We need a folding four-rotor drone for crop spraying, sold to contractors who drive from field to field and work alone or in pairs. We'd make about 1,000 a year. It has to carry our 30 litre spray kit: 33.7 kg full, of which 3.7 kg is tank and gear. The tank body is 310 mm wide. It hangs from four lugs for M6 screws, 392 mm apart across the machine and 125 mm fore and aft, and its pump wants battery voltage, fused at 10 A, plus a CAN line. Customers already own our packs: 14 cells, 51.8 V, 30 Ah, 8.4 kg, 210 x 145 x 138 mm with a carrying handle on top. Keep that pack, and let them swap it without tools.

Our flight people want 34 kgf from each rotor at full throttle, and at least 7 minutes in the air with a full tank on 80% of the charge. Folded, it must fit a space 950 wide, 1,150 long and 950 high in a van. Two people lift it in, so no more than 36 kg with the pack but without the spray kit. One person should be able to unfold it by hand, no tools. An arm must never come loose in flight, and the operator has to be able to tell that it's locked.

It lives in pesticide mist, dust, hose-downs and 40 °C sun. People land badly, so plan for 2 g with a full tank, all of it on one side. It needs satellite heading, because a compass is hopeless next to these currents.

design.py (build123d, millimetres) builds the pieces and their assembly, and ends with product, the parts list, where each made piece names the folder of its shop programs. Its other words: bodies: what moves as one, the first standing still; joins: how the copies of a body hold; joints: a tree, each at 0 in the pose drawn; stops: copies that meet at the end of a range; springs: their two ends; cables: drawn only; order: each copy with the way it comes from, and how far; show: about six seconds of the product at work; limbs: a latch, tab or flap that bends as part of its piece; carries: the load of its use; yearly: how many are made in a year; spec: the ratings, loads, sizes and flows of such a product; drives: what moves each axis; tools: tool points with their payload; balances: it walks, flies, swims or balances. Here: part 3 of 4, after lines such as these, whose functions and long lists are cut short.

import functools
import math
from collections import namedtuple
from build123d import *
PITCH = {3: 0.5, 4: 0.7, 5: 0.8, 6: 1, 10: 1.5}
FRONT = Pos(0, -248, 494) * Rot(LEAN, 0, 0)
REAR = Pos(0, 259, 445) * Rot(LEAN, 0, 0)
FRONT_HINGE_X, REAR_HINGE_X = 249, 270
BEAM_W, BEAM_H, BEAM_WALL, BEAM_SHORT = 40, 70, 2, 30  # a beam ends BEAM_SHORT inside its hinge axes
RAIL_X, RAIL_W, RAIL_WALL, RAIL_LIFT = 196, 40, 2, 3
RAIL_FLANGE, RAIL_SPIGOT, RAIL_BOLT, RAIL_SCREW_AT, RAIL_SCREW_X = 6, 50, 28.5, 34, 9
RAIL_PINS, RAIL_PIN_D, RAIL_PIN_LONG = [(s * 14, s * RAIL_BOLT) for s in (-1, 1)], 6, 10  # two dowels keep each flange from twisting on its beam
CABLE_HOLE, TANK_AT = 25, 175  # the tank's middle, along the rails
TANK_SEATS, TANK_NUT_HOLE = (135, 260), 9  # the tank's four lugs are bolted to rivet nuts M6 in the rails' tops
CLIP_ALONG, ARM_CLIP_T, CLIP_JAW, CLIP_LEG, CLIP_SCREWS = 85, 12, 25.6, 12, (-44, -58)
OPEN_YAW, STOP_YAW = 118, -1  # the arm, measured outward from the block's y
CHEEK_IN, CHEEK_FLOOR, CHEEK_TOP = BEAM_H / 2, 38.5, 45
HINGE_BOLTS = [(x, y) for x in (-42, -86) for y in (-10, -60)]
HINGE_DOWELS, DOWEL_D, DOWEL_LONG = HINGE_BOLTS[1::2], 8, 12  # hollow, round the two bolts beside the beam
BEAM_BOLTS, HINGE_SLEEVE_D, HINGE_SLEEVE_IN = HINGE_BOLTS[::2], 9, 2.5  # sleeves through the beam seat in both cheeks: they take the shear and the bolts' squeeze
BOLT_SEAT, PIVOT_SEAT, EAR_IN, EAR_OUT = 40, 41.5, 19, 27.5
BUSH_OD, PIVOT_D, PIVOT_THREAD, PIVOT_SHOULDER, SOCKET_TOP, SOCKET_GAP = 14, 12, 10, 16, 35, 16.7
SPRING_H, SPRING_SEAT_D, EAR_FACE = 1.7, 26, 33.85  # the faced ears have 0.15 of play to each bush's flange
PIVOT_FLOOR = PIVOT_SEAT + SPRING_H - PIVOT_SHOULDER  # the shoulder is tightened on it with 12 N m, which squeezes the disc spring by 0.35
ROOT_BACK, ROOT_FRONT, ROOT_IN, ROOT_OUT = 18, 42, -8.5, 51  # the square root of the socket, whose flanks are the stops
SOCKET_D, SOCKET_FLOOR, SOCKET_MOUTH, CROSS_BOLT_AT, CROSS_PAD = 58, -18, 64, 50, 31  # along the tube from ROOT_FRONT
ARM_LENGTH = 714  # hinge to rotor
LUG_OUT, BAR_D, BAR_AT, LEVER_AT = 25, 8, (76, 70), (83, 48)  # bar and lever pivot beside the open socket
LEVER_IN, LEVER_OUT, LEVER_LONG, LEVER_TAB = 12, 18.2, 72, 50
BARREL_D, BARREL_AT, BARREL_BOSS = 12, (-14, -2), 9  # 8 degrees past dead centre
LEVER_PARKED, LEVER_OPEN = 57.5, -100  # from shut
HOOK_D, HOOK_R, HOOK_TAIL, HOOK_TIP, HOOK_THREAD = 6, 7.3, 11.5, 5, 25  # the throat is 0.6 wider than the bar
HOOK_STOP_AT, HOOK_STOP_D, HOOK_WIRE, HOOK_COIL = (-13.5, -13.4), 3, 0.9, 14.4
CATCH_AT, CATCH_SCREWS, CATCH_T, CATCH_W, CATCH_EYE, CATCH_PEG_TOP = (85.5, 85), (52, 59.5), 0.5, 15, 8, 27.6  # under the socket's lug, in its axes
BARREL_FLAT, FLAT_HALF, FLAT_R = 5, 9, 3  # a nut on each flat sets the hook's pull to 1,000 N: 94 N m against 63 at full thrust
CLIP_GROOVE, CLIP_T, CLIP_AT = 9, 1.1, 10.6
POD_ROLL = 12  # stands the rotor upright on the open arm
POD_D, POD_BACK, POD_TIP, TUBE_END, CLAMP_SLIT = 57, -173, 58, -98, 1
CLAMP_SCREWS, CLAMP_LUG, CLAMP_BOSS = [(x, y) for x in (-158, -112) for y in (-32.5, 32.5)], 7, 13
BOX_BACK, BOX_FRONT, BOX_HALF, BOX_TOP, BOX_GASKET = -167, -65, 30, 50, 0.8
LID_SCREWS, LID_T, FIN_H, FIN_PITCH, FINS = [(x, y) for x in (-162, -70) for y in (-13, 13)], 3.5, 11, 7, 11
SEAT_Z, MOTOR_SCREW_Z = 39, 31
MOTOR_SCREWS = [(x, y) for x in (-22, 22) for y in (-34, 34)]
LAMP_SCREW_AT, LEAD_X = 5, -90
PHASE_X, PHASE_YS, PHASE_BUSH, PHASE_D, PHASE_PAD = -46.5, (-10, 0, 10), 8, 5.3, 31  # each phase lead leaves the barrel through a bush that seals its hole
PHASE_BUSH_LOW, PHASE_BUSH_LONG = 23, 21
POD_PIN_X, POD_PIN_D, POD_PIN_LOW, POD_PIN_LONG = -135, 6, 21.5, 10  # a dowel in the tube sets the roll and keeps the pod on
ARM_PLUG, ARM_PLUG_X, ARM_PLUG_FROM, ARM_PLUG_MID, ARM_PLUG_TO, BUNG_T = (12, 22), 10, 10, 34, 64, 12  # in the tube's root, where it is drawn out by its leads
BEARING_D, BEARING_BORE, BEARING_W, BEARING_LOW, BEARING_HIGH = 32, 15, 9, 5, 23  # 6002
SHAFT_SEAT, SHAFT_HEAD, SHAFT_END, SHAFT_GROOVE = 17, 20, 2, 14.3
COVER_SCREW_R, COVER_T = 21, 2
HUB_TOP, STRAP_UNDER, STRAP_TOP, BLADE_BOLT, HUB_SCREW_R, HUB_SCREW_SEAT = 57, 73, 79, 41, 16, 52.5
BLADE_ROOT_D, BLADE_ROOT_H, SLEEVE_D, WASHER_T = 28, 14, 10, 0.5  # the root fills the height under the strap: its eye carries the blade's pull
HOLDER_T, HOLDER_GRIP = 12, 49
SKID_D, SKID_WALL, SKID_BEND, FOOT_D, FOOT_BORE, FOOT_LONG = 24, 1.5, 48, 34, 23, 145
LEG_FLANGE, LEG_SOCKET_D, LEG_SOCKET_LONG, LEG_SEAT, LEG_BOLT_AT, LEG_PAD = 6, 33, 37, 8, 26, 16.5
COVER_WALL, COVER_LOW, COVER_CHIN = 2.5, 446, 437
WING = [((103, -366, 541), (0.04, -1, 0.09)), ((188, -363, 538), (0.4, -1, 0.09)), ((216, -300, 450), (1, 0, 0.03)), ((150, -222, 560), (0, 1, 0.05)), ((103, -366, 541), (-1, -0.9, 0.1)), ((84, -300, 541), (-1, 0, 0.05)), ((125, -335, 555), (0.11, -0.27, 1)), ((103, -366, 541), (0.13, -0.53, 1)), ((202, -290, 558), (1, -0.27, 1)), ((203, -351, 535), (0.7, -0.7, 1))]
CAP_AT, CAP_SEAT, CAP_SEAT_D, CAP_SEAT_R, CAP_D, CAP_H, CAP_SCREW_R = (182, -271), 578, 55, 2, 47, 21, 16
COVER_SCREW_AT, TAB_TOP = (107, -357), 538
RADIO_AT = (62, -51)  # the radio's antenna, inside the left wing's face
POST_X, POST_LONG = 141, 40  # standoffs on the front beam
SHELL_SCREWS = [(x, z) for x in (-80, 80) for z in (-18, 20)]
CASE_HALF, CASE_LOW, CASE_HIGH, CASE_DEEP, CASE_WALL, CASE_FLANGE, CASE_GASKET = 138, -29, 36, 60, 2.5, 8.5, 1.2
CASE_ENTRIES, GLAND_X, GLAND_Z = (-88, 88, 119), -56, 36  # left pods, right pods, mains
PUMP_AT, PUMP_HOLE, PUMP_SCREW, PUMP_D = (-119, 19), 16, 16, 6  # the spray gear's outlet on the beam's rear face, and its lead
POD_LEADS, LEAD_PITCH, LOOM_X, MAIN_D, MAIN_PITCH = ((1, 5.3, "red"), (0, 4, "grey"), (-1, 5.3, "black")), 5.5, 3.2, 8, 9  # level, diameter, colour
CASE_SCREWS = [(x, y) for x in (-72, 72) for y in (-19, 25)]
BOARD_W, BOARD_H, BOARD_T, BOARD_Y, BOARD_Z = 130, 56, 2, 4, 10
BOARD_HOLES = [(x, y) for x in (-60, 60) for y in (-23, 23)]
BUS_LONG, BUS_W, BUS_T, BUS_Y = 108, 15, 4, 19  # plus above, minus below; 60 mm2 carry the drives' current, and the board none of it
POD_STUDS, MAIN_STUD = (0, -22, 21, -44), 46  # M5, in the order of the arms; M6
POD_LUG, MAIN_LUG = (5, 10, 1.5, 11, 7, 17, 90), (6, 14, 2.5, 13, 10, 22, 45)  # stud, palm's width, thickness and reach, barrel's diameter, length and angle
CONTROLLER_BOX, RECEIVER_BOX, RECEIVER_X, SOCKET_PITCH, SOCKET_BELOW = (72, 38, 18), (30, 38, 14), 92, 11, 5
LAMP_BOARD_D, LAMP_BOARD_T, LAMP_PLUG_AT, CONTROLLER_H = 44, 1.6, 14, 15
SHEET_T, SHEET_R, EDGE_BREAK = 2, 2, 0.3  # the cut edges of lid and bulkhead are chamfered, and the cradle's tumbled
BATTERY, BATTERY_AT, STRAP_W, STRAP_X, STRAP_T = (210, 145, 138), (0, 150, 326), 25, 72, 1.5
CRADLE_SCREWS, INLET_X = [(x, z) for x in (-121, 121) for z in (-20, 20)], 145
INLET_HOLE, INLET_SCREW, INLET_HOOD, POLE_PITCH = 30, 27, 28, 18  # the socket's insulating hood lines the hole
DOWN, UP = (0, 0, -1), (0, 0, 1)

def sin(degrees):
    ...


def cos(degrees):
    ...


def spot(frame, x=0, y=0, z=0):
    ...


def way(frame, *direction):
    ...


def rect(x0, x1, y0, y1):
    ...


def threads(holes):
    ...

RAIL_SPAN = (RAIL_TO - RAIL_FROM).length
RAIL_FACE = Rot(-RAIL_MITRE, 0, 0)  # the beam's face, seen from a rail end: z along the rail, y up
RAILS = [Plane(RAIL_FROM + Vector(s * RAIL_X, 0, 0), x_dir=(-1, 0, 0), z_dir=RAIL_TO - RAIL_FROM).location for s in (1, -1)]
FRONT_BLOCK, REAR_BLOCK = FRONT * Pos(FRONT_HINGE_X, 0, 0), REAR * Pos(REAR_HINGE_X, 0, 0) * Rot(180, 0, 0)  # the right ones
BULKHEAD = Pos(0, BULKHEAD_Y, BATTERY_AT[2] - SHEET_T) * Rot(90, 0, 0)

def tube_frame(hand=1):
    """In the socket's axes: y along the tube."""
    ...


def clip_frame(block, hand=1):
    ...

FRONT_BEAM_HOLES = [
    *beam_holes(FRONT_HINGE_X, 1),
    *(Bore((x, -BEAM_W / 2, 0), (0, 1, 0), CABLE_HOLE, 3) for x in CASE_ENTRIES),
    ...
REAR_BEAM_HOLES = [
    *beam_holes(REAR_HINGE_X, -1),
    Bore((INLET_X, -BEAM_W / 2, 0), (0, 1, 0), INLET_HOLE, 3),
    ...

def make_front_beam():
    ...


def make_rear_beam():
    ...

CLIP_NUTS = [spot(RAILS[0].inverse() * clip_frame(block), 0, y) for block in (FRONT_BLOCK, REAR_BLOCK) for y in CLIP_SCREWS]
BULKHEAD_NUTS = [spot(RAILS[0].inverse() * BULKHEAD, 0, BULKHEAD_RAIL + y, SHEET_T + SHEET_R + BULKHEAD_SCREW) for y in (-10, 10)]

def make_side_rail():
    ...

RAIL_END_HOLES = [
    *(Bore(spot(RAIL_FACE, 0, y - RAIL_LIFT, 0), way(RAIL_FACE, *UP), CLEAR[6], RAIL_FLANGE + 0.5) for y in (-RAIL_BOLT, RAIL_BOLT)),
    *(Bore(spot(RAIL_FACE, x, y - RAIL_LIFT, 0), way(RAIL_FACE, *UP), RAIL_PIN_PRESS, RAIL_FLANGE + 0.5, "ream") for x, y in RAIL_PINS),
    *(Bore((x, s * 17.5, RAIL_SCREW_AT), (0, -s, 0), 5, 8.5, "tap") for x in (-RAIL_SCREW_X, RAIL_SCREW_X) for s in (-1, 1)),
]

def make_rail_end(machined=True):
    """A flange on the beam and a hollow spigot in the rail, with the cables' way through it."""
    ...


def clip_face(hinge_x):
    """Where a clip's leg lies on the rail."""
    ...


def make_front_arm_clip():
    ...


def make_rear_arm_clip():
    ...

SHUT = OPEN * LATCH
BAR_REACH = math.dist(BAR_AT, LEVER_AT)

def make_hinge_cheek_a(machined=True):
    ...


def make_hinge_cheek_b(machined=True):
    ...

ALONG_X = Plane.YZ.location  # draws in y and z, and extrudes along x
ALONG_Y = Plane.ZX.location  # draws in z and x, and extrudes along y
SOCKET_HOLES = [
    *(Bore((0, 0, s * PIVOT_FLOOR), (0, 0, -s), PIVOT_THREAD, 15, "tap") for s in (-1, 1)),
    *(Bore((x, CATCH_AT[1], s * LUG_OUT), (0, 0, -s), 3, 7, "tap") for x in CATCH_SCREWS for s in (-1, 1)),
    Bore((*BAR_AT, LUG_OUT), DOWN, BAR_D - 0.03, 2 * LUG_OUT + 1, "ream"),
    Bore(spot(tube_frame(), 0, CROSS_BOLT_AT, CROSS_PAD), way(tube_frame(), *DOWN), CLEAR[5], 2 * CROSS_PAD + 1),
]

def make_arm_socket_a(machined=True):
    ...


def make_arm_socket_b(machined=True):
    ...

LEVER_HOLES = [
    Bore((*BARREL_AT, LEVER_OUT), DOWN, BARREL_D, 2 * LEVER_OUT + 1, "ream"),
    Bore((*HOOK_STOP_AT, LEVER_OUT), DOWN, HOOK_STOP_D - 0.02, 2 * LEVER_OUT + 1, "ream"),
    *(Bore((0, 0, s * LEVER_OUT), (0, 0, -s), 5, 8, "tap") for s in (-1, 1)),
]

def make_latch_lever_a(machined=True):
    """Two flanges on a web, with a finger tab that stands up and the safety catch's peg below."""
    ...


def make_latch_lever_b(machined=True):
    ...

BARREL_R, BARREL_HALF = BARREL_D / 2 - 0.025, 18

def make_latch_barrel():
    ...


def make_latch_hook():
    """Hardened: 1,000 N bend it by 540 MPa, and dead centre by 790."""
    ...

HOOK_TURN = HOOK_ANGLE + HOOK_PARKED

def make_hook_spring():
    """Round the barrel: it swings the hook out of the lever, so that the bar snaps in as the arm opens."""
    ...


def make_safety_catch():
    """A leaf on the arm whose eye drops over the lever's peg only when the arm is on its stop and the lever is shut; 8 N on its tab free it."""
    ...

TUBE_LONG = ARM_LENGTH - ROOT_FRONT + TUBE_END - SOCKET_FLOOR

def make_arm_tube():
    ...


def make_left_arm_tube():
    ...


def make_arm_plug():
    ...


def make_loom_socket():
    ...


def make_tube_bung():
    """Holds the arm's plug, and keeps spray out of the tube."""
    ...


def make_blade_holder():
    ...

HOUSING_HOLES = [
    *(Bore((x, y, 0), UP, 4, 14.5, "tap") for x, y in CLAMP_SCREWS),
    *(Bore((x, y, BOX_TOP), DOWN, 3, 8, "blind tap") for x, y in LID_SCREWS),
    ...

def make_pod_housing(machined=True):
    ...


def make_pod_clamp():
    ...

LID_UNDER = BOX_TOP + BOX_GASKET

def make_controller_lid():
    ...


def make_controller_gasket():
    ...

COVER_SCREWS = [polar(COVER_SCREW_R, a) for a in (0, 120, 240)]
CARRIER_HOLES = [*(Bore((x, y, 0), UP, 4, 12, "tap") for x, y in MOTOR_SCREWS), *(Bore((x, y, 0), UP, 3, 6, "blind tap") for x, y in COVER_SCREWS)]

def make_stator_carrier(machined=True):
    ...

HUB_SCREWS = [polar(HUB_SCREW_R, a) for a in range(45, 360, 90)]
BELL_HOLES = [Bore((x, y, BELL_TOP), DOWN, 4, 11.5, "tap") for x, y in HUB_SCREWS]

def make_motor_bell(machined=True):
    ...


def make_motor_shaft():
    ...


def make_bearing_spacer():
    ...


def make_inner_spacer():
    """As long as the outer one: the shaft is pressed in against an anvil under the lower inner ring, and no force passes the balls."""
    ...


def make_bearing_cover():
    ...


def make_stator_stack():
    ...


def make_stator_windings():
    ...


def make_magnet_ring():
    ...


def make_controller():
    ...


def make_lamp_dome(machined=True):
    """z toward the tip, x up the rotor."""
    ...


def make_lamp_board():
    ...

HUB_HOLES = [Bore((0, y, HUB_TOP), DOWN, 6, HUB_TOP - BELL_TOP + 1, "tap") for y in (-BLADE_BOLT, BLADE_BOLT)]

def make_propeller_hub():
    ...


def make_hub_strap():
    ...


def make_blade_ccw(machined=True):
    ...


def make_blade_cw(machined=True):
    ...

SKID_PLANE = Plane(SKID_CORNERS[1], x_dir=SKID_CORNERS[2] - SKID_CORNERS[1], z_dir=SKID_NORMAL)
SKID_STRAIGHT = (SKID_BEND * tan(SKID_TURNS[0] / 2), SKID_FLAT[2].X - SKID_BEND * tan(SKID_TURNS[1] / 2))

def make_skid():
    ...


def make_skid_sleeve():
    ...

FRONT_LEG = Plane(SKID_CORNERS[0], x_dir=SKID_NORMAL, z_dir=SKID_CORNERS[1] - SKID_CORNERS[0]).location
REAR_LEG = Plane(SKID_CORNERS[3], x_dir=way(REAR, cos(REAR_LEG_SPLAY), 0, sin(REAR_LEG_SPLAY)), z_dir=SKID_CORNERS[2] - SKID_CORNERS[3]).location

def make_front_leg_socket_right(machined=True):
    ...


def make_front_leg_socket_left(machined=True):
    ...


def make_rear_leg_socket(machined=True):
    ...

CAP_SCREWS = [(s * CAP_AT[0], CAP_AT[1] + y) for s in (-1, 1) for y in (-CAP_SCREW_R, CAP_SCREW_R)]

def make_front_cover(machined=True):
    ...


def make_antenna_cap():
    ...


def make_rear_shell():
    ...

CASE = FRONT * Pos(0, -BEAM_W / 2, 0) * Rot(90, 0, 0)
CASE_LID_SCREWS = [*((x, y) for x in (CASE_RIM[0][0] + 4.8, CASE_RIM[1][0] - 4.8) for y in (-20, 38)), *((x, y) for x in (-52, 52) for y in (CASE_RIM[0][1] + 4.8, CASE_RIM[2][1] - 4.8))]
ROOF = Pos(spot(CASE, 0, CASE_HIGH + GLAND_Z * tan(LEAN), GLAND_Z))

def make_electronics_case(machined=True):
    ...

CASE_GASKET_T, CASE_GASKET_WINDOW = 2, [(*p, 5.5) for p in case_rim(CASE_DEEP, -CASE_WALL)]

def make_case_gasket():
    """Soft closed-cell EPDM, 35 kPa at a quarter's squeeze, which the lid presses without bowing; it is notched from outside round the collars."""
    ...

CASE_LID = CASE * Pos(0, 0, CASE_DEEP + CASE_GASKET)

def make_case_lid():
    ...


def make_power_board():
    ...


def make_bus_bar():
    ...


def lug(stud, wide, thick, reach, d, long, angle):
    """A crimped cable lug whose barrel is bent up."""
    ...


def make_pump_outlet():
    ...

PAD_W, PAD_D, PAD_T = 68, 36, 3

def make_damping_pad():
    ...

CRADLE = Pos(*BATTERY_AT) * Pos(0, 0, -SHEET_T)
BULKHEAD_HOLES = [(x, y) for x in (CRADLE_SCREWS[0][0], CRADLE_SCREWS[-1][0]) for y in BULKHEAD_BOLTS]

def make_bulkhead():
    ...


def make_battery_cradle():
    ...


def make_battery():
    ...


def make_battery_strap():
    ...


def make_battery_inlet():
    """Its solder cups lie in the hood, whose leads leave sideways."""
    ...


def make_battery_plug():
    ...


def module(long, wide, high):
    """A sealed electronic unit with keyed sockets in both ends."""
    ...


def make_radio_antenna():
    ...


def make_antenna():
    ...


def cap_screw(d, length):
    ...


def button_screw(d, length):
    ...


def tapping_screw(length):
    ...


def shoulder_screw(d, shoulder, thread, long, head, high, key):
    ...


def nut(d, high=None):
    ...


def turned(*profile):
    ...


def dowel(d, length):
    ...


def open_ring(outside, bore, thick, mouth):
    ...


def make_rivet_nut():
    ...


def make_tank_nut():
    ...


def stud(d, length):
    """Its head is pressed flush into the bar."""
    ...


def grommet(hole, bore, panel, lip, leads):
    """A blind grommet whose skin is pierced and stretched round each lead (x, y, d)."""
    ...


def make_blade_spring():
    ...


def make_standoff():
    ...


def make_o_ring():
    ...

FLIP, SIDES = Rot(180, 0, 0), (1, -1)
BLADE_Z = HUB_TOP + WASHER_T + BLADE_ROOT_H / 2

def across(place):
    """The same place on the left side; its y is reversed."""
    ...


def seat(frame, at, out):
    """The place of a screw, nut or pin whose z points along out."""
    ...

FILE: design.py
class Arm:
    """The frames along one arm. up: the side of its block that is on top; spin: 1 anticlockwise from above."""

    def __init__(self, name, block, hand, up, spin, yaw, hub, swings, holder_at, holder_roll):
        self.name, self.block, self.hand, self.up, self.spin, self.holder_at = name, block, hand, up, spin, holder_at
        self.front = name.startswith("front")
        self.yaw, self.socket = yaw, block * Rot(0, 0, -yaw)
        self.tube = self.socket * tube_frame(hand)
        self.pod = self.tube * Plane((0, ARM_LENGTH - ROOT_FRONT, 0), x_dir=(0, 1, 0), z_dir=((-1 if self.front else 1) * sin(POD_ROLL), 0, up * cos(POD_ROLL))).location
        self.lamp = self.pod * Plane((POD_TIP, 0, 0), x_dir=UP, z_dir=(1, 0, 0)).location
        self.motor = self.pod * Pos(0, 0, SEAT_Z)
        self.rotor = self.motor * Rot(0, 0, hub)
        self.pivots = [self.rotor * Pos(0, s * BLADE_BOLT) for s in SIDES]
        self.swings = swings
        self.blades = [pivot * Pos(0, 0, BLADE_Z) * Rot(0, 0, 180 + swing) for pivot, swing in zip(self.pivots, swings)]
        self.holder = self.pod * Pos(holder_at, 0, 0) * Rot(holder_roll, 0, 0) * Plane((0, 0, 0), x_dir=(0, -up, 0), z_dir=(-up, 0, 0)).location * Pos(0, 0, -HOLDER_T / 2)
        self.lever = block * SHUT * Rot(0, 0, LEVER_PARKED)
        self.hook = self.lever * Pos(*BARREL_AT) * Rot(0, 0, HOOK_TURN)
        self.catch = self.socket * Plane((0, CATCH_AT[1], -up * LUG_OUT), x_dir=(1, 0, 0), z_dir=(0, 0, -up)).location
        self.clip, self.clip_face = clip_frame(block, hand), clip_face(FRONT_HINGE_X if self.front else REAR_HINGE_X)
        self.plug = self.tube * ALONG_Y


ARMS = [
    Arm("front right", FRONT_BLOCK, 1, 1, -1, 1, 0, (3.4, -3.2), -362, 2),
    Arm("front left", FRONT * Pos(-FRONT_HINGE_X, 0, 0) * Rot(0, 180, 0), -1, -1, 1, 1.5, 0, (4.6, -1.5), -290, 15),
    Arm("rear right", REAR_BLOCK, 1, -1, 1, -0.5, -8, (8.5, 2), -306, -4),
    Arm("rear left", REAR * Pos(-REAR_HINGE_X, 0, 0) * Rot(0, 0, 180), -1, 1, -1, STOP_YAW, 5, (3.4, -2.5), -234, 0),
]
RAIL_ENDS = [*RAILS, *(rail * Pos(0, 0, RAIL_SPAN) * FLIP for rail in RAILS)]
RAIL_BOLTS = [end * RAIL_FACE * Pos(0, y - RAIL_LIFT) for end in RAIL_ENDS for y in (-RAIL_BOLT, RAIL_BOLT)]
RAIL_DOWELS = [end * RAIL_FACE * Pos(x, y - RAIL_LIFT, RAIL_FLANGE - RAIL_PIN_LONG) for end in RAIL_ENDS for x, y in RAIL_PINS]
SKIDS = [SKID_PLANE.location, across(SKID_PLANE.location) * FLIP]
LEGS = [FRONT_LEG, across(FRONT_LEG), REAR_LEG, across(REAR_LEG)]
BOARD = CASE * Pos(0, BOARD_Y, BOARD_Z)
INLET = REAR * Pos(INLET_X, -BEAM_W / 2, 0) * Rot(90, 0, 0)
POSTS = [FRONT * Pos(s * POST_X, 0, BEAM_H / 2) for s in SIDES]
TABS = [Pos(s * COVER_SCREW_AT[0], COVER_SCREW_AT[1], TAB_TOP) for s in SIDES]
CAPS = [Pos(s * CAP_AT[0], CAP_AT[1], CAP_SEAT) for s in SIDES]
BUS_BARS = [BOARD * Pos(0, s * BUS_Y, BOARD_T) for s in SIDES]
POD_LUGS = [[bar * Pos(x, 0, BUS_T) * Rot(0, 0, 180 * (a.block.position.X < 0)) for bar in BUS_BARS] for a, x in zip(ARMS, POD_STUDS)]
MAIN_LUGS = [bar * Pos(MAIN_STUD, 0, BUS_T) for bar in BUS_BARS]
OUTLET = FRONT * Pos(PUMP_AT[0], BEAM_W / 2, PUMP_AT[1]) * Rot(-90, 0, 0)
STRAPS = [Pos(*BATTERY_AT) * Pos(s * STRAP_X, 0, 0) for s in SIDES]
RADIO_ANTENNA = across(Plane(WING[0][0], x_dir=(1, WING[0][1][0], 0), z_dir=WING[0][1]).location * Pos(*RADIO_AT, -COVER_WALL) * FLIP)
TANK_NUTS = [seat(rail, (0, RAIL_W / 2, z), (0, 1, 0)) for rail in RAILS for z in TANK_SEATS]
BULKHEAD_SEATS, CLIP_SEATS = ([[seat(rail, (s * side * RAIL_W / 2, p.Y, p.Z), (s * side, 0, 0)) for p in points] for rail, s in zip(RAILS, SIDES)] for side, points in ((1, BULKHEAD_NUTS), (-1, CLIP_NUTS)))
RIVET_NUTS = [  # the piece that each is set in, and its place
    *((name, seat(frame, h.at, -Vector(h.along))) for name, frame, holes in (("Front beam-1", FRONT, FRONT_BEAM_HOLES), ("Rear beam-1", REAR, REAR_BEAM_HOLES)) for h in holes if h.kind == "sunk"),
    *((f"Side rail-{k + 1}", place) for k in range(2) for place in (*BULKHEAD_SEATS[k], *CLIP_SEATS[k])),
]

if __name__ == "__main__":
    cheek_a, cheek_b, socket_a, socket_b = make_hinge_cheek_a(), make_hinge_cheek_b(), make_arm_socket_a(), make_arm_socket_b()
    rail, rail_end, skid, sleeve, rear_socket = make_side_rail(), make_rail_end(), make_skid(), make_skid_sleeve(), make_rear_leg_socket()
    lever_a, lever_b, barrel, hook, tube, holder = make_latch_lever_a(), make_latch_lever_b(), make_latch_barrel(), make_latch_hook(), make_arm_tube(), make_blade_holder()
    housing, clamp, lid, lid_gasket, controller = make_pod_housing(), make_pod_clamp(), make_controller_lid(), make_controller_gasket(), make_controller()
    carrier, stack, windings, magnets, bell = make_stator_carrier(), make_stator_stack(), make_stator_windings(), make_magnet_ring(), make_motor_bell()
    shaft, spacer, bearing_cover, dome, lamp_board = make_motor_shaft(), make_bearing_spacer(), make_bearing_cover(), make_lamp_dome(), make_lamp_board()
    hub, strap, blade_cw, blade_ccw, cap, antenna = make_propeller_hub(), make_hub_strap(), make_blade_cw(), make_blade_ccw(), make_antenna_cap(), make_antenna()
    nut_4, nut_5, nut_6, plain_nut, thin_nut, standoff, o_ring = nut(4), nut(5), nut(6), nut(6, 5.2), nut(6, 3), make_standoff(), make_o_ring()
    m6x100, m6x55, m6x30, m5x70, m4x40, m4x20, m4x16, hub_screw = (cap_screw(*size) for size in ((6, 100), (6, 55), (6, 30), (5, 70), (4, 40), (4, 20), (4, 16), (4, 12)))
    m5x8, clip_screw, m4x12, m4x8, m3x10, m3x8, m3x6 = (button_screw(*size) for size in ((5, 8), (4, 20), (4, 12), (4, 8), (3, 10), (3, 8), (3, 6)))
    tapping, rivet_nut, pin, bar = tapping_screw(9.5), make_rivet_nut(), turned(*rect(3.15, DOWEL_D / 2, 0, DOWEL_LONG)), dowel(BAR_D + 0.01, 2 * LUG_OUT)
    pivot_screw, lever_screw = shoulder_screw(PIVOT_D, PIVOT_SHOULDER, PIVOT_THREAD, 12, 18, 4, 6), shoulder_screw(6, 10, 5, 9.5, 10, 4.5, 3)
    bush = turned((6, 1), (10, 1), (10, 0), (7, 0), (7, -5.4), (6.8, -6), (6, -6))
    disc_spring = turned((12.5, 0), (12.5, 1.5), (6.1, SPRING_H), (6.1, SPRING_H - 1.5))  # squeezed from 2.05
    wave_washer, blade_washer, blade_sleeve = turned(*rect(3.2, 6, 0, 0.5)), turned(*rect(5.25, 10, 0, WASHER_T)), turned(*rect(3.05, SLEEVE_D / 2, 0, STRAP_UNDER - HUB_TOP))

    blade_spring, rail_sleeve, hinge_sleeve = make_blade_spring(), turned(*rect(3.25, 4.5, 0, BEAM_W - 2 * BEAM_WALL)), turned(*rect(3.25, HINGE_SLEEVE_D / 2 + 0.01, 0, BEAM_H + 2 * HINGE_SLEEVE_IN))
    inner_ring, outer_ring = turned(*rect(BEARING_BORE / 2, 10.2, 0, BEARING_W)), turned(*rect(10.2, BEARING_D / 2, 0, BEARING_W))
    e_clip, circlip = open_ring(18.5, CLIP_GROOVE, CLIP_T, 7.6), open_ring(19, SHAFT_GROOVE, 1, 3.3)
    clinch_nut = turned((1.5, -0.9), (2.1, -0.9), (2.1, 0), (3.15, 0), (3.15, 1.5), (1.5, 1.5))
    lead_bush, rail_pin = turned(*rect(PHASE_D / 2, PHASE_BUSH / 2 + 0.2, 0, PHASE_BUSH_LONG)), dowel(RAIL_PIN_D, RAIL_PIN_LONG)
    left_tube, front_clip, rear_clip, catch, hook_spring, inner_spacer = make_left_arm_tube(), make_front_arm_clip(), make_rear_arm_clip(), make_safety_catch(), make_hook_spring(), make_inner_spacer()
    arm_plug, loom_socket, bung, stop_pin, pod_pin, tank_nut = make_arm_plug(), make_loom_socket(), make_tube_bung(), dowel(HOOK_STOP_D, 2 * BARREL_HALF), dowel(POD_PIN_D, POD_PIN_LONG), make_tank_nut()
    bus_bar, pod_stud, main_stud, pod_lug, main_lug, battery_strap = make_bus_bar(), stud(5, 15), stud(6, 15), lug(*POD_LUG), lug(*MAIN_LUG), make_battery_strap()
    receiver, loom = module(*RECEIVER_BOX), [(s * LOOM_X, level * LEAD_PITCH, d) for s in SIDES for level, d, _ in POD_LEADS]
    entry_grommet, main_grommet = (grommet(CABLE_HOLE, 19, CASE_WALL + BEAM_WALL, 2.5, leads) for leads in (loom, [(0, s * MAIN_PITCH / 2, MAIN_D) for s in SIDES]))

    assembly = Compound(children=[
        FRONT * make_front_beam(),  # Front beam-1
        REAR * make_rear_beam(),  # Rear beam-1
        *[place * rivet_nut for _, place in RIVET_NUTS],  # Rivet nut
        *[place * rail for place in RAILS],  # Side rail
        *[place * tank_nut for place in TANK_NUTS],  # Tank nut
        *[place * rail_end for place in RAIL_ENDS],  # Rail end
        *[place * rail_pin for place in RAIL_DOWELS],  # Rail pin
        *[place * Pos(0, 0, BEAM_WALL - BEAM_W) * rail_sleeve for place in RAIL_BOLTS],  # Rail sleeve
        *[place * Pos(0, 0, -BEAM_W) * FLIP * m6x55 for place in RAIL_BOLTS],  # Rail bolt
        *[place * Pos(0, 0, RAIL_FLANGE) * nut_6 for place in RAIL_BOLTS],  # Rail nut
        *[seat(end, (x, s * RAIL_W / 2, RAIL_SCREW_AT), (0, s, 0)) * m5x8 for end in RAIL_ENDS for s in SIDES for x in (-RAIL_SCREW_X, RAIL_SCREW_X)],  # Rail screw
        *[a.clip * front_clip for a in ARMS if a.front],  # Front arm clip
        *[a.clip * rear_clip for a in ARMS if not a.front],  # Rear arm clip
        *[seat(a.clip, (a.clip_face - CLIP_LEG, y, 0), (-1, 0, 0)) * clip_screw for a in ARMS for y in CLIP_SCREWS],  # Clip screw
        *[a.block * Pos(x, y, -BEAM_H / 2 - HINGE_SLEEVE_IN) * hinge_sleeve for a in ARMS for x, y in BEAM_BOLTS],  # Hinge sleeve
        *[a.block * cheek_a for a in ARMS],  # Hinge cheek A
        *[a.block * cheek_b for a in ARMS],  # Hinge cheek B
        *[a.block * Pos(x, y, -DOWEL_LONG / 2) * pin for a in ARMS for x, y in HINGE_DOWELS],  # Hinge dowel
        *[seat(a.block, (0, 0, s * CHEEK_IN), (0, 0, -s)) * bush for a in ARMS for s in SIDES],  # Hinge bush
        *[seat(a.block, (x, y, a.up * BOLT_SEAT), (0, 0, a.up)) * m6x100 for a in ARMS for x, y in HINGE_BOLTS],  # Hinge bolt
        *[seat(a.block, (x, y, -a.up * (CHEEK_TOP + LEG_FLANGE)), (0, 0, -a.up)) * nut_6 for a in ARMS for x, y in HINGE_BOLTS],  # Hinge nut
        LEGS[0] * make_front_leg_socket_right(),  # Front leg socket right-1
        LEGS[1] * make_front_leg_socket_left(),  # Front leg socket left-1
        *[place * rear_socket for place in LEGS[2:]],  # Rear leg socket
        *[place * skid for place in SKIDS],  # Skid
        *[place * Pos(x, 0, 0) * ALONG_X * sleeve for place in SKIDS for x in (SKID_STRAIGHT[0], SKID_STRAIGHT[1] - FOOT_LONG)],  # Skid sleeve
        *[seat(place, (LEG_PAD, 0, LEG_BOLT_AT), (1, 0, 0)) * m4x40 for place in LEGS],  # Leg bolt
        *[seat(place, (-LEG_PAD, 0, LEG_BOLT_AT), (-1, 0, 0)) * nut_4 for place in LEGS],  # Leg nut
        *[a.socket * socket_a for a in ARMS if a.hand > 0],  # Arm socket A
        *[a.socket * socket_b for a in ARMS if a.hand < 0],  # Arm socket B
        *[a.socket * Pos(*BAR_AT, -LUG_OUT) * bar for a in ARMS],  # Latch bar
        *[seat(a.socket, (0, 0, s * PIVOT_FLOOR), (0, 0, s)) * pivot_screw for a in ARMS for s in SIDES],  # Pivot screw
        *[seat(a.block, (0, 0, s * PIVOT_SEAT), (0, 0, s)) * disc_spring for a in ARMS for s in SIDES],  # Disc spring
        *[a.catch * catch for a in ARMS],  # Safety catch
        *[a.catch * Pos(x, 0, CATCH_T) * m3x6 for a in ARMS for x in CATCH_SCREWS],  # Catch screw
        *[a.tube * tube for a in ARMS if a.hand > 0],  # Arm tube
        *[a.tube * left_tube for a in ARMS if a.hand < 0],  # Left arm tube
        *[a.plug * arm_plug for a in ARMS],  # Arm plug
        *[a.plug * Pos(0, 0, ARM_PLUG_MID) * bung for a in ARMS],  # Tube bung
        *[a.plug * loom_socket for a in ARMS],  # Loom socket
        *[seat(a.tube, (0, CROSS_BOLT_AT, a.up * CROSS_PAD), (0, 0, a.up)) * m5x70 for a in ARMS],  # Tube bolt
        *[seat(a.tube, (0, CROSS_BOLT_AT, -a.up * CROSS_PAD), (0, 0, -a.up)) * nut_5 for a in ARMS],  # Tube nut
        *[a.lever * lever_a for a in ARMS if a.up > 0],  # Latch lever A
        *[a.lever * lever_b for a in ARMS if a.up < 0],  # Latch lever B
        *[seat(a.lever, (0, 0, s * LEVER_OUT), (0, 0, s)) * lever_screw for a in ARMS for s in SIDES],  # Lever screw
        *[seat(a.lever, (0, 0, s * EAR_OUT), (0, 0, s)) * wave_washer for a in ARMS for s in SIDES],  # Wave washer
        *[a.hook * barrel for a in ARMS],  # Latch barrel
        *[a.hook * hook for a in ARMS],  # Latch hook
        *[a.hook * hook_spring for a in ARMS],  # Hook spring
        *[a.lever * Pos(*HOOK_STOP_AT, -BARREL_HALF) * stop_pin for a in ARMS],  # Hook stop pin
        *[seat(a.hook, (-BARREL_FLAT, 0, 0), (-1, 0, 0)) * plain_nut for a in ARMS],  # Hook nut
        *[seat(a.hook, (BARREL_FLAT, 0, 0), (1, 0, 0)) * thin_nut for a in ARMS],  # Hook jam nut
        *[a.hook * Pos(0, 0, s * (CLIP_AT + CLIP_T / 2 + 0.025) - CLIP_T / 2) * Rot(0, 0, -90) * e_clip for a in ARMS for s in SIDES],  # Barrel clip
        *[a.pod * housing for a in ARMS],  # Pod housing
        *[a.pod * Pos(POD_PIN_X, 0, POD_PIN_LOW) * pod_pin for a in ARMS],  # Pod pin
        *[a.pod * clamp for a in ARMS],  # Pod clamp
        *[a.pod * Pos(x, y, -CLAMP_SLIT - CLAMP_LUG) * FLIP * m4x20 for a in ARMS for x, y in CLAMP_SCREWS],  # Clamp screw
        *[a.pod * controller for a in ARMS],  # Speed controller
        *[a.pod * Pos(0, 0, BOX_TOP - 0.1) * lid_gasket for a in ARMS],  # Controller gasket
        *[a.pod * lid for a in ARMS],  # Controller lid
        *[a.pod * Pos(x, y, LID_UNDER + LID_T) * m3x10 for a in ARMS for x, y in LID_SCREWS],  # Lid screw
        *[a.lamp * dome for a in ARMS],  # Lamp dome
        *[a.lamp * Pos(0, 0, -0.6) * o_ring for a in ARMS],  # Lamp seal
        *[a.lamp * Pos(0, 0, -LAMP_BOARD_T) * lamp_board for a in ARMS],  # Lamp board
        *[seat(a.lamp, (0, s * POD_D / 2, -LAMP_SCREW_AT), (0, s, 0)) * m3x6 for a in ARMS for s in SIDES],  # Lamp screw
        *[a.motor * carrier for a in ARMS],  # Stator carrier
        *[a.pod * Pos(x, y, MOTOR_SCREW_Z) * FLIP * m4x16 for a in ARMS for x, y in MOTOR_SCREWS],  # Motor screw
        *[a.pod * Pos(PHASE_X, y, PHASE_BUSH_LOW) * lead_bush for a in ARMS for y in PHASE_YS],  # Phase lead bush
        *[a.motor * stack for a in ARMS],  # Stator stack
        *[a.motor * windings for a in ARMS],  # Stator windings
        *[a.motor * Pos(0, 0, z) * outer_ring for a in ARMS for z in (BEARING_LOW, BEARING_HIGH)],  # Bearing outer ring
        *[a.motor * Pos(0, 0, z) * inner_ring for a in ARMS for z in (BEARING_LOW, BEARING_HIGH)],  # Bearing inner ring
        *[a.motor * spacer for a in ARMS],  # Bearing spacer
        *[a.motor * inner_spacer for a in ARMS],  # Inner spacer
        *[a.motor * bearing_cover for a in ARMS],  # Bearing cover
        *[a.motor * Pos(x, y, -COVER_T) * FLIP * m3x6 for a in ARMS for x, y in COVER_SCREWS],  # Bearing cover screw
        *[a.rotor * shaft for a in ARMS],  # Motor shaft
        *[a.rotor * Pos(0, 0, BEARING_LOW - 1.05) * circlip for a in ARMS],  # Shaft circlip
        *[a.rotor * bell for a in ARMS],  # Motor bell
        *[a.rotor * magnets for a in ARMS],  # Magnet ring
        *[a.rotor * hub for a in ARMS],  # Propeller hub
        *[a.rotor * Pos(x, y, HUB_SCREW_SEAT) * hub_screw for a in ARMS for x, y in HUB_SCREWS],  # Hub screw
        *[a.rotor * strap for a in ARMS],  # Hub strap
        *[pivot * Pos(0, 0, HUB_TOP) * blade_sleeve for a in ARMS for pivot in a.pivots],  # Blade sleeve
        *[pivot * Pos(0, 0, z) * blade_washer for a in ARMS for pivot in a.pivots for z in (HUB_TOP, BLADE_Z + BLADE_ROOT_H / 2)],  # Blade washer
        *[pivot * Pos(0, 0, BLADE_Z + BLADE_ROOT_H / 2 + WASHER_T) * blade_spring for a in ARMS for pivot in a.pivots],  # Blade spring
        *[pivot * Pos(0, 0, STRAP_TOP) * m6x30 for a in ARMS for pivot in a.pivots],  # Blade bolt
        *[place * blade_cw for a in ARMS if a.spin < 0 for place in a.blades],  # Blade CW
        *[place * blade_ccw for a in ARMS if a.spin > 0 for place in a.blades],  # Blade CCW
        *[a.holder * holder for a in ARMS],  # Blade holder
        CASE * make_electronics_case(),  # Electronics case-1
        *[CASE * Pos(x, y, CASE_WALL) * m4x12 for x, y in CASE_SCREWS],  # Case screw
        *[CASE * Pos(x, 0, CASE_WALL) * entry_grommet for x in CASE_ENTRIES[:2]],  # Entry grommet
        CASE * Pos(CASE_ENTRIES[2], 0, CASE_WALL) * main_grommet,  # Main lead grommet-1
        ROOF * Pos(GLAND_X, 0, 0) * grommet(12, 8, CASE_WALL, 1.5, [(0, 0, 4)]),  # Roof grommet-1
        CASE * Pos(*PUMP_AT, CASE_WALL) * grommet(PUMP_HOLE, 12, CASE_WALL + BEAM_WALL, 2, [(0, 0, PUMP_D)]),  # Pump lead grommet-1
        OUTLET * make_pump_outlet(),  # Pump outlet-1
        *[OUTLET * Pos(s * PUMP_SCREW, 0, 3) * m4x12 for s in SIDES],  # Outlet screw
        BOARD * make_power_board(),  # Power board-1
        *[BOARD * Pos(x, y, BOARD_T) * tapping for x, y in BOARD_HOLES],  # Board screw
        *[place * bus_bar for place in BUS_BARS],  # Bus bar
        *[place * Pos(x, 0, 0) * pod_stud for place in BUS_BARS for x in POD_STUDS],  # Pod stud
        *[place * Pos(MAIN_STUD, 0, 0) * main_stud for place in BUS_BARS],  # Main stud
        *[place * pod_lug for pair in POD_LUGS for place in pair],  # Pod lug
        *[place * Pos(0, 0, POD_LUG[2]) * Rot(0, 0, 30) * nut_5 for pair in POD_LUGS for place in pair],  # Pod lug nut
        *[place * main_lug for place in MAIN_LUGS],  # Main lug
        *[place * Pos(0, 0, MAIN_LUG[2]) * Rot(0, 0, 30) * nut_6 for place in MAIN_LUGS],  # Main lug nut
        CASE * Pos(0, 0, CASE_DEEP - (CASE_GASKET_T - CASE_GASKET) / 2) * make_case_gasket(),  # Case gasket-1
        CASE_LID * make_case_lid(),  # Case lid-1
        *[CASE_LID * Pos(x, y, SHEET_T) * tapping for x, y in CASE_LID_SCREWS],  # Case lid screw
        *[tab * Pos(0, 0, -SHEET_T) * FLIP * clinch_nut for tab in TABS],  # Clinch nut
        ROOF * make_damping_pad(),  # Damping pad-1
        ROOF * Pos(0, 0, PAD_T) * module(*CONTROLLER_BOX),  # Flight controller-1
        ROOF * Pos(RECEIVER_X, 0, 0) * receiver,  # Satellite receiver-1
        ROOF * Pos(-RECEIVER_X, 0, 0) * receiver,  # Radio receiver-1
        *[post * standoff for post in POSTS],  # Standoff
        Location() * make_front_cover(),  # Front cover-1
        *[post * Pos(0, 0, POST_LONG + COVER_WALL) * m4x8 for post in POSTS],  # Cover rear screw
        *[tab * Pos(0, 0, COVER_WALL) * m3x8 for tab in TABS],  # Cover front screw
        *[place * antenna for place in CAPS],  # Satellite antenna
        RADIO_ANTENNA * make_radio_antenna(),  # Radio antenna-1
        *[place * cap for place in CAPS],  # Antenna cap
        *[Pos(x, y, CAP_SEAT - COVER_WALL) * FLIP * tapping for x, y in CAP_SCREWS],  # Cap screw
        REAR * make_rear_shell(),  # Rear shell-1
        *[seat(REAR, (x, BEAM_W / 2 + COVER_WALL, z), (0, 1, 0)) * m4x12 for x, z in SHELL_SCREWS],  # Shell screw
        CRADLE * make_battery_cradle(),  # Battery cradle-1
        *[seat(REAR, (x, -BEAM_W / 2 - SHEET_T, z), (0, -1, 0)) * m4x12 for x, z in CRADLE_SCREWS],  # Cradle screw
        BULKHEAD * make_bulkhead(),  # Bulkhead-1
        *[place * Pos(0, 0, SHEET_T) * m4x12 for pair in BULKHEAD_SEATS for place in pair],  # Bulkhead screw
        *[BULKHEAD * Pos(x, y, SHEET_T) * m4x12 for x, y in BULKHEAD_HOLES],  # Cradle bolt
        *[BULKHEAD * Pos(x, y, -SHEET_T) * FLIP * Rot(0, 0, 30) * nut_4 for x, y in BULKHEAD_HOLES],  # Cradle nut
        INLET * make_battery_inlet(),  # Battery inlet-1
        *[INLET * Pos(0, y, 3) * m4x12 for y in (-INLET_SCREW, INLET_SCREW)],  # Inlet screw
        Pos(*BATTERY_AT) * make_battery(),  # Battery-1
        *[place * battery_strap for place in STRAPS],  # Battery strap
        INLET * make_battery_plug(),  # Battery plug-1
    ])

# ---------------------------------------------------------------- product

ALLOY, CASTING, STRONG_CASTING, SHEET, A2 = "aluminium 6061-T6", "aluminium A380", "aluminium A356", "aluminium 5052-H32", "stainless steel 304"
BLACK, ANODISED, RED, BRIGHT, DARK = "#18191c paint", "#18191c anodised aluminium", "#d2141c plastic", "stainless steel", "blackened steel"
MOTOR = "frameless outer-rotor motor 11118, 95 rpm/V, 51.8 V, 80 A in the propeller's wash, 14.6 N m peak"


def made(name, material, finish, holes=()):
    return {name: {"folder": name.lower().replace(" ", "_"), "material": material, "finish": finish, **({"threads": threads(holes)} if holes else {})}}


def bought(names, what, finish=None, material=None, grams=None, **more):
    entry = {"bought": what, "finish": finish, "material": material, "grams": grams, **more}
    return {name: {key: value for key, value in entry.items() if value} for name in names.split(", ")}


def thread(male, d, start, end):
    return {"male": male, "d": d, "pitch": PITCH[d], "from": [0, 0, start], "to": [0, 0, end]}


def reflected(holes, x=1, y=1, z=1):
    flip = lambda v: Vector(v.X * x, v.Y * y, v.Z * z)
    return [h._replace(at=flip(Vector(h.at)), along=flip(Vector(h.along))) for h in holes]


PIECES = {
    **made("Front beam", ALLOY, ANODISED),
    **made("Rear beam", ALLOY, ANODISED),
    **made("Side rail", ALLOY, ANODISED),
    **made("Rail end", CASTING, BLACK, RAIL_END_HOLES),
    **made("Front arm clip", "PP", "black plastic"),
    **made("Rear arm clip", "PP", "black plastic"),
    **made("Hinge cheek A", CASTING, BLACK),
    **made("Hinge cheek B", CASTING, BLACK),
    **made("Arm socket A", STRONG_CASTING, BLACK, SOCKET_HOLES),  # the foundry heat-treats both sockets to T6 before they are bored
    **made("Arm socket B", STRONG_CASTING, BLACK, reflected(SOCKET_HOLES, z=-1)),
    **made("Latch lever A", CASTING, BLACK, LEVER_HOLES),
    **made("Latch lever B", CASTING, BLACK, LEVER_HOLES),
    **made("Latch barrel", "stainless steel 303", BRIGHT),
    "Latch hook": {"folder": "latch_hook", "material": "stainless steel 420", "finish": BRIGHT, "threads": [{"male": True, "d": HOOK_D, "pitch": PITCH[HOOK_D], "from": [-HOOK_TAIL, 0, 0], "to": [HOOK_THREAD - HOOK_TAIL, 0, 0]}]},
    "Safety catch": {"folder": "safety_catch", "material": "stainless spring steel 301", "finish": BRIGHT, "flexible": True},
    **made("Tube bung", "foam", "black rubber"),
    **made("Front leg socket right", CASTING, BLACK),
    **made("Front leg socket left", CASTING, BLACK),
    **made("Rear leg socket", CASTING, BLACK),
    **made("Skid", ALLOY, "aluminium"),
    **made("Skid sleeve", "foam", "black rubber"),
    **made("Pod housing", CASTING, BLACK, HOUSING_HOLES),
    **made("Pod clamp", CASTING, BLACK),
    **made("Controller lid", CASTING, BLACK),
    **made("Controller gasket", "silicone", "black rubber"),
    **made("Lamp dome", "PC", "clear"),
    **made("Lamp board", "FR4", "white plastic"),  # both boards have solder mask and a conformal coat
    **made("Stator carrier", CASTING, BLACK, CARRIER_HOLES),
    **made("Motor bell", CASTING, BLACK, BELL_HOLES),  # with its shaft and magnets it is balanced to G6.3 by putty between the vanes
    **made("Motor shaft", "stainless steel 420", BRIGHT),
    **made("Bearing spacer", ALLOY, "aluminium"),
    **made("Inner spacer", ALLOY, "aluminium"),
    **made("Bearing cover", ALLOY, ANODISED),
    **made("Propeller hub", "aluminium 7075-T6", ANODISED, HUB_HOLES),
    **made("Hub strap", "aluminium 7075-T6", ANODISED),
    **made("Blade CW", "PA6-GF30", "#282b32 plastic"),
    **made("Blade CCW", "PA6-GF30", "#282b32 plastic"),  # all blades are weighed at the tip and paired within 15 g mm
    **made("Blade holder", "foam", "#1c1d22 rubber"),
    **made("Front cover", "ASA", RED),
    **made("Antenna cap", "ASA", RED),
    **made("Rear shell", "ASA", RED),
    **made("Electronics case", "PC-ABS V0", "black plastic"),
    **made("Case gasket", "foam", "black rubber"),  # closed-cell EPDM
    **made("Case lid", SHEET, "aluminium"),
    **made("Power board", "FR4", "green plastic"),
    **made("Bus bar", "copper", "tin-plated steel"),
    **made("Damping pad", "foam", "black rubber"),
    **made("Battery cradle", SHEET, ANODISED),
    **made("Bulkhead", SHEET, ANODISED),
    **bought("Arm tube", f"carbon fibre tube 50 x 46 x {TUBE_LONG}, cross-drilled", "#23262e plastic", "carbon fibre epoxy", 275),  # one jig drills the bolt's and the pin's holes, POD_ROLL apart
    **bought("Left arm tube", f"carbon fibre tube 50 x 46 x {TUBE_LONG}, cross-drilled, left hand", "#23262e plastic", "carbon fibre epoxy", 275),
    **bought("Arm plug", "keyed plug, 2 poles 60 V 100 A, 150 A peak, and 4 signal pins", "black plastic", "PA6 and brass", 16),
    **bought("Loom socket", "keyed socket, 2 poles 60 V 100 A, 150 A peak, and 4 signal pins", "black plastic", "PA6 and brass", 14),
    **bought("Stator stack", MOTOR, "steel", "electrical steel", 470),
    **bought("Stator windings", MOTOR, "copper", "copper", 230),
    **bought("Magnet ring", MOTOR, BLACK, "steel and neodymium magnets", 230),
    **bought("Speed controller", "potted field-oriented motor controller, 14 cells, 80 A, 150 A peak, CAN, 12 V lamp output, flying leads", "black plastic", "potted board", 110),
    **bought("Flight controller", "flight controller 12 V 5 W with gyroscopes, accelerometers, barometer and CAN", "dark grey paint", "aluminium", 90),
    **bought("Satellite receiver", "RTK satellite receiver 5 V 1 W with two antenna inputs and heading output", "black plastic", "ABS", 25),
    **bought("Radio receiver", "radio receiver 2.4 GHz 5 V 1 W", "black plastic", "ABS", 20),
    **bought("Satellite antenna", "satellite antenna 25 x 17, self-adhesive", "black plastic", "ABS", 15),
    **bought("Radio antenna", "flat radio antenna 2.4 GHz 60 x 14, self-adhesive", "black plastic", "ABS", 3),
    **bought("Battery", "sleeved lithium-polymer pack 14S 51.8 V 30 Ah 310 A, 600 A for 10 s, with handle, thermistor and a protection board that only warns in flight", "dark grey plastic", "pouch cells in a PVC sleeve", 8400),
    **bought("Battery strap", "polyester webbing strap 25 x 700 with cam buckle, 1250 N", "black fabric", "fabric", 50, flexible=True),
    **bought("Battery inlet", "anti-spark panel socket, 2 poles, 60 V 300 A, 600 A for 10 s, keyed, with insulating hood", "black plastic", "PA6 and brass", 55),
    **bought("Battery plug", "anti-spark plug, 2 poles, 60 V 300 A, 600 A for 10 s, keyed, with latch", "black plastic", "PA6 and brass", 60),
    **bought("Pump outlet", "sealed panel socket, 2 poles 60 V 10 A and 2 signal pins, keyed", "black plastic", "PA6 and brass", 10),
    **bought("Pod lug", "crimp cable lug 10 mm2 for M5, bent 90 degrees", "tin-plated steel", "copper", 4),
    **bought("Main lug", "crimp cable lug 25 mm2 for M6, bent 45 degrees", "tin-plated steel", "copper", 10),
    **bought("Pod stud", "STUD M5x15"),
    **bought("Main stud", "STUD M6x15"),
    **bought("Bearing outer ring, Bearing inner ring", "BEARING 6002"),  # with two rubber seals
    **bought("Shaft circlip", "retaining ring DIN 471 for a 15 mm shaft", DARK, "spring steel", 0.7),
    **bought("Hinge bush", "flanged composite bush 12 x 14 x 7, flange 20", "tin-plated steel", "mild steel strip with sintered bronze and PTFE lining", 3.4),
    **bought("Disc spring", "disc spring DIN 2093 A, 25 x 12.2 x 1.5, 2700 N", DARK, "stainless spring steel 1.4310", 4.4),
    **bought("Pivot screw", "low-head shoulder screw 12 x 16, M10 x 12, head 18 x 4, 12.9, zinc flake", "zinc flake steel", "alloy steel 12.9", 28, threads=[thread(True, PIVOT_THREAD, 0, -12)]),
    **bought("Lever screw", "shoulder screw 6 x 10, M5, ISO 7379, 12.9, zinc flake", "zinc flake steel", "alloy steel 12.9", 5.9, threads=[thread(True, 5, 0, -9.5)]),
    **bought("Standoff", "brass pillar M4 x 40 with 8 mm stud", "brass", "brass", 14.4, threads=[thread(True, 4, 0, -8), thread(False, 4, POST_LONG, POST_LONG - 8)]),
    **bought("Rail sleeve", "spacer sleeve 9 x 6.5 x 36", BRIGHT, "stainless steel", 8.6),
    **bought("Hinge sleeve", "ground spacer sleeve 9 p6 x 6.5 x 75", "aluminium", "aluminium 7075-T6", 6.4),
    **bought("Hook spring", "torsion spring, 0.9 wire, 13.5 bore, 3.5 turns, wound 30 to 100 degrees from free", BRIGHT, "stainless spring steel 1.4310", 1, flexible=True),
    **bought("Blade sleeve", "spacer sleeve 10 x 6.1 x 16", BRIGHT, "stainless steel", 6.2),
    **bought("Blade washer", "ptfe washer 10.5 x 20 x 0.5", "black plastic", "PTFE", 0.25),
    **bought("Entry grommet, Main lead grommet", "rubber grommet, blind and split, for a 25 mm hole, 25 x 19, 4.5 mm panel", "black rubber", "rubber", 3.5, flexible=True),
    **bought("Roof grommet", "rubber grommet, blind, for a 12 mm hole, 12 x 8, 2.5 mm panel", "black rubber", "rubber", 0.7, flexible=True),
    **bought("Pump lead grommet", "rubber grommet, blind and split, for a 16 mm hole, 16 x 12, 4.5 mm panel", "black rubber", "rubber", 1.3, flexible=True),
    **bought("Phase lead bush", "silicone cable bush 8.4 x 5.3 x 21", "black rubber", "silicone", 0.8),
    **bought("Lamp seal", "ORING 49.5x1.5"),
    **bought("Hinge bolt", "ISO4762 M6x100", BRIGHT, A2),
    **bought("Rail bolt", "ISO4762 M6x55", DARK, A2),
    **bought("Blade bolt", "ISO4762 M6x30", BRIGHT, A2),
    **bought("Tube bolt", "ISO4762 M5x70", DARK, A2),
    **bought("Leg bolt", "ISO4762 M4x40", DARK, A2),
    **bought("Clamp screw", "ISO4762 M4x20", DARK, A2),  # tightened with 1.5 N m, which spares the cap
    **bought("Motor screw", "ISO4762 M4x16", DARK, A2),
    **bought("Hub screw", "ISO4762 M4x12", DARK, A2),
    **bought("Rail screw", "ISO7380 M5x8", BRIGHT, A2),
    # Thread locker cracks the mouldings, so machine screws that touch them or go into rivet nuts have a nylon patch, which also seals
    **bought("Case screw, Shell screw, Cradle screw, Inlet screw, Outlet screw, Bulkhead screw, Cradle bolt", "ISO7380 M4x12", DARK, A2),
    **bought("Clip screw", "ISO7380 M4x20", DARK, A2),
    **bought("Cover rear screw", "ISO7380 M4x8", DARK, A2),
    **bought("Rivet nut", "rivet nut M4 with countersunk head, for a 6 mm hole in 2 mm of wall", "zinc steel", "zinc steel", 1.1, threads=[thread(False, 4, -4, -8.7)]),
    **bought("Tank nut", "rivet nut M6 with flat head, for a 9 mm hole in 2 mm of wall", "zinc steel", "zinc steel", 3.7, threads=[thread(False, 6, -4.7, -11.2)]),
    **bought("Lid screw", "ISO7380 M3x10", DARK, A2),
    **bought("Cover front screw", "ISO7380 M3x8", DARK, A2),
    **bought("Bearing cover screw, Lamp screw, Catch screw", "ISO7380 M3x6", DARK, A2),
    **bought("Board screw, Case lid screw, Cap screw", "TAPPING 2.9x9.5", BRIGHT, A2),

    **bought("Rail nut, Hinge nut, Main lug nut", "ISO7040 M6", DARK, A2),
    **bought("Tube nut, Pod lug nut", "ISO7040 M5", DARK, A2),
    **bought("Leg nut, Cradle nut", "ISO10511 M4", DARK, A2),
    **bought("Hook nut", "ISO4032 M6", BRIGHT, A2),
    **bought("Hook jam nut", "ISO4035 M6", BRIGHT, A2),
    **bought("Clinch nut", "CLINCH M3"),
    **bought("Wave washer", "DIN137 M6", BRIGHT, A2),
    **bought("Blade spring", "wave washer 10.5 x 21 x 0.5, 1.8 high when free", DARK, "stainless spring steel 1.4310", 1),
    **bought("Barrel clip", "DIN6799 9", DARK, A2),
    **bought("Hinge dowel", "hollow dowel 8 x 6.3 x 12", "steel", "steel", 1.8),
    **bought("Hook stop pin", "ISO2338 3x36", BRIGHT, A2),
    **bought("Pod pin, Rail pin", "ISO2338 6x10", BRIGHT, A2),
    **bought("Latch bar", "hardened dowel pin 8 m6 x 50, stainless, ISO 8734", BRIGHT, "stainless steel 420", 19.6),
}

BLADE_SWING = 103.1  # each way from flight, until the blade meets the hub
BODIES, JOINS, JOINTS, STOPS, DRIVES, CABLES, ARM_STEPS = {"frame": []}, [], [], [], [], [], []
LIMBS, SPRINGS = [], []


def copies(name, index=0, each=1):
    """The copies of a piece that belong to the index-th arm, leg or rail end."""
    return [f"{name}-{index * each + k + 1}" for k in range(each)]


def numbers(vector):
    return [round(v, 4) for v in vector]


def hinge(name, on, moves, frame, sense, **more):
    return {"name": name, "type": "hinge", "on": on, "moves": moves, "at": numbers(frame.position), "axis": numbers(way(frame, 0, 0, sense)), **more}


def put(names, frame, direction, travel):
    return {"put": [names] if isinstance(names, str) else names, "from": numbers(way(frame, *direction)), "travel": travel}


def led(name, frame, *moves):
    """Put in along several straight moves, given from its place outward."""
    return {"put": [name], "path": [numbers(spot(frame, *move) - frame.position) for move in moves]}


def group(name, first, *steps):
    return {"group": name, "steps": [{"put": [first]}, *steps]}


def cable(d, finish, *stations):
    """Each station: a body, a frame, and a point and a direction in that frame."""
    CABLES.append({"d": d, "finish": f"{finish} rubber", "through": [[body, numbers(spot(frame, *at)), numbers(way(frame, *heading))] for body, frame, at, heading in stations]})


def hook_swing(lever):
    """The hook's turn from parked while its shank lies on the bar; the lever is measured from shut."""
    barrel = spot(Rot(0, 0, lever), *BARREL_AT)
    reach = Vector(BAR_REACH, 0) - barrel
    return math.degrees(math.atan2(reach.Y, reach.X) - math.asin(HOOK_R / reach.length)) - lever - HOOK_TURN


LEVER_SWING = LEVER_PARKED - LEVER_OPEN
X, Y, BACK, LEFT = (1, 0, 0), (0, 1, 0), (0, -1, 0), (-1, 0, 0)
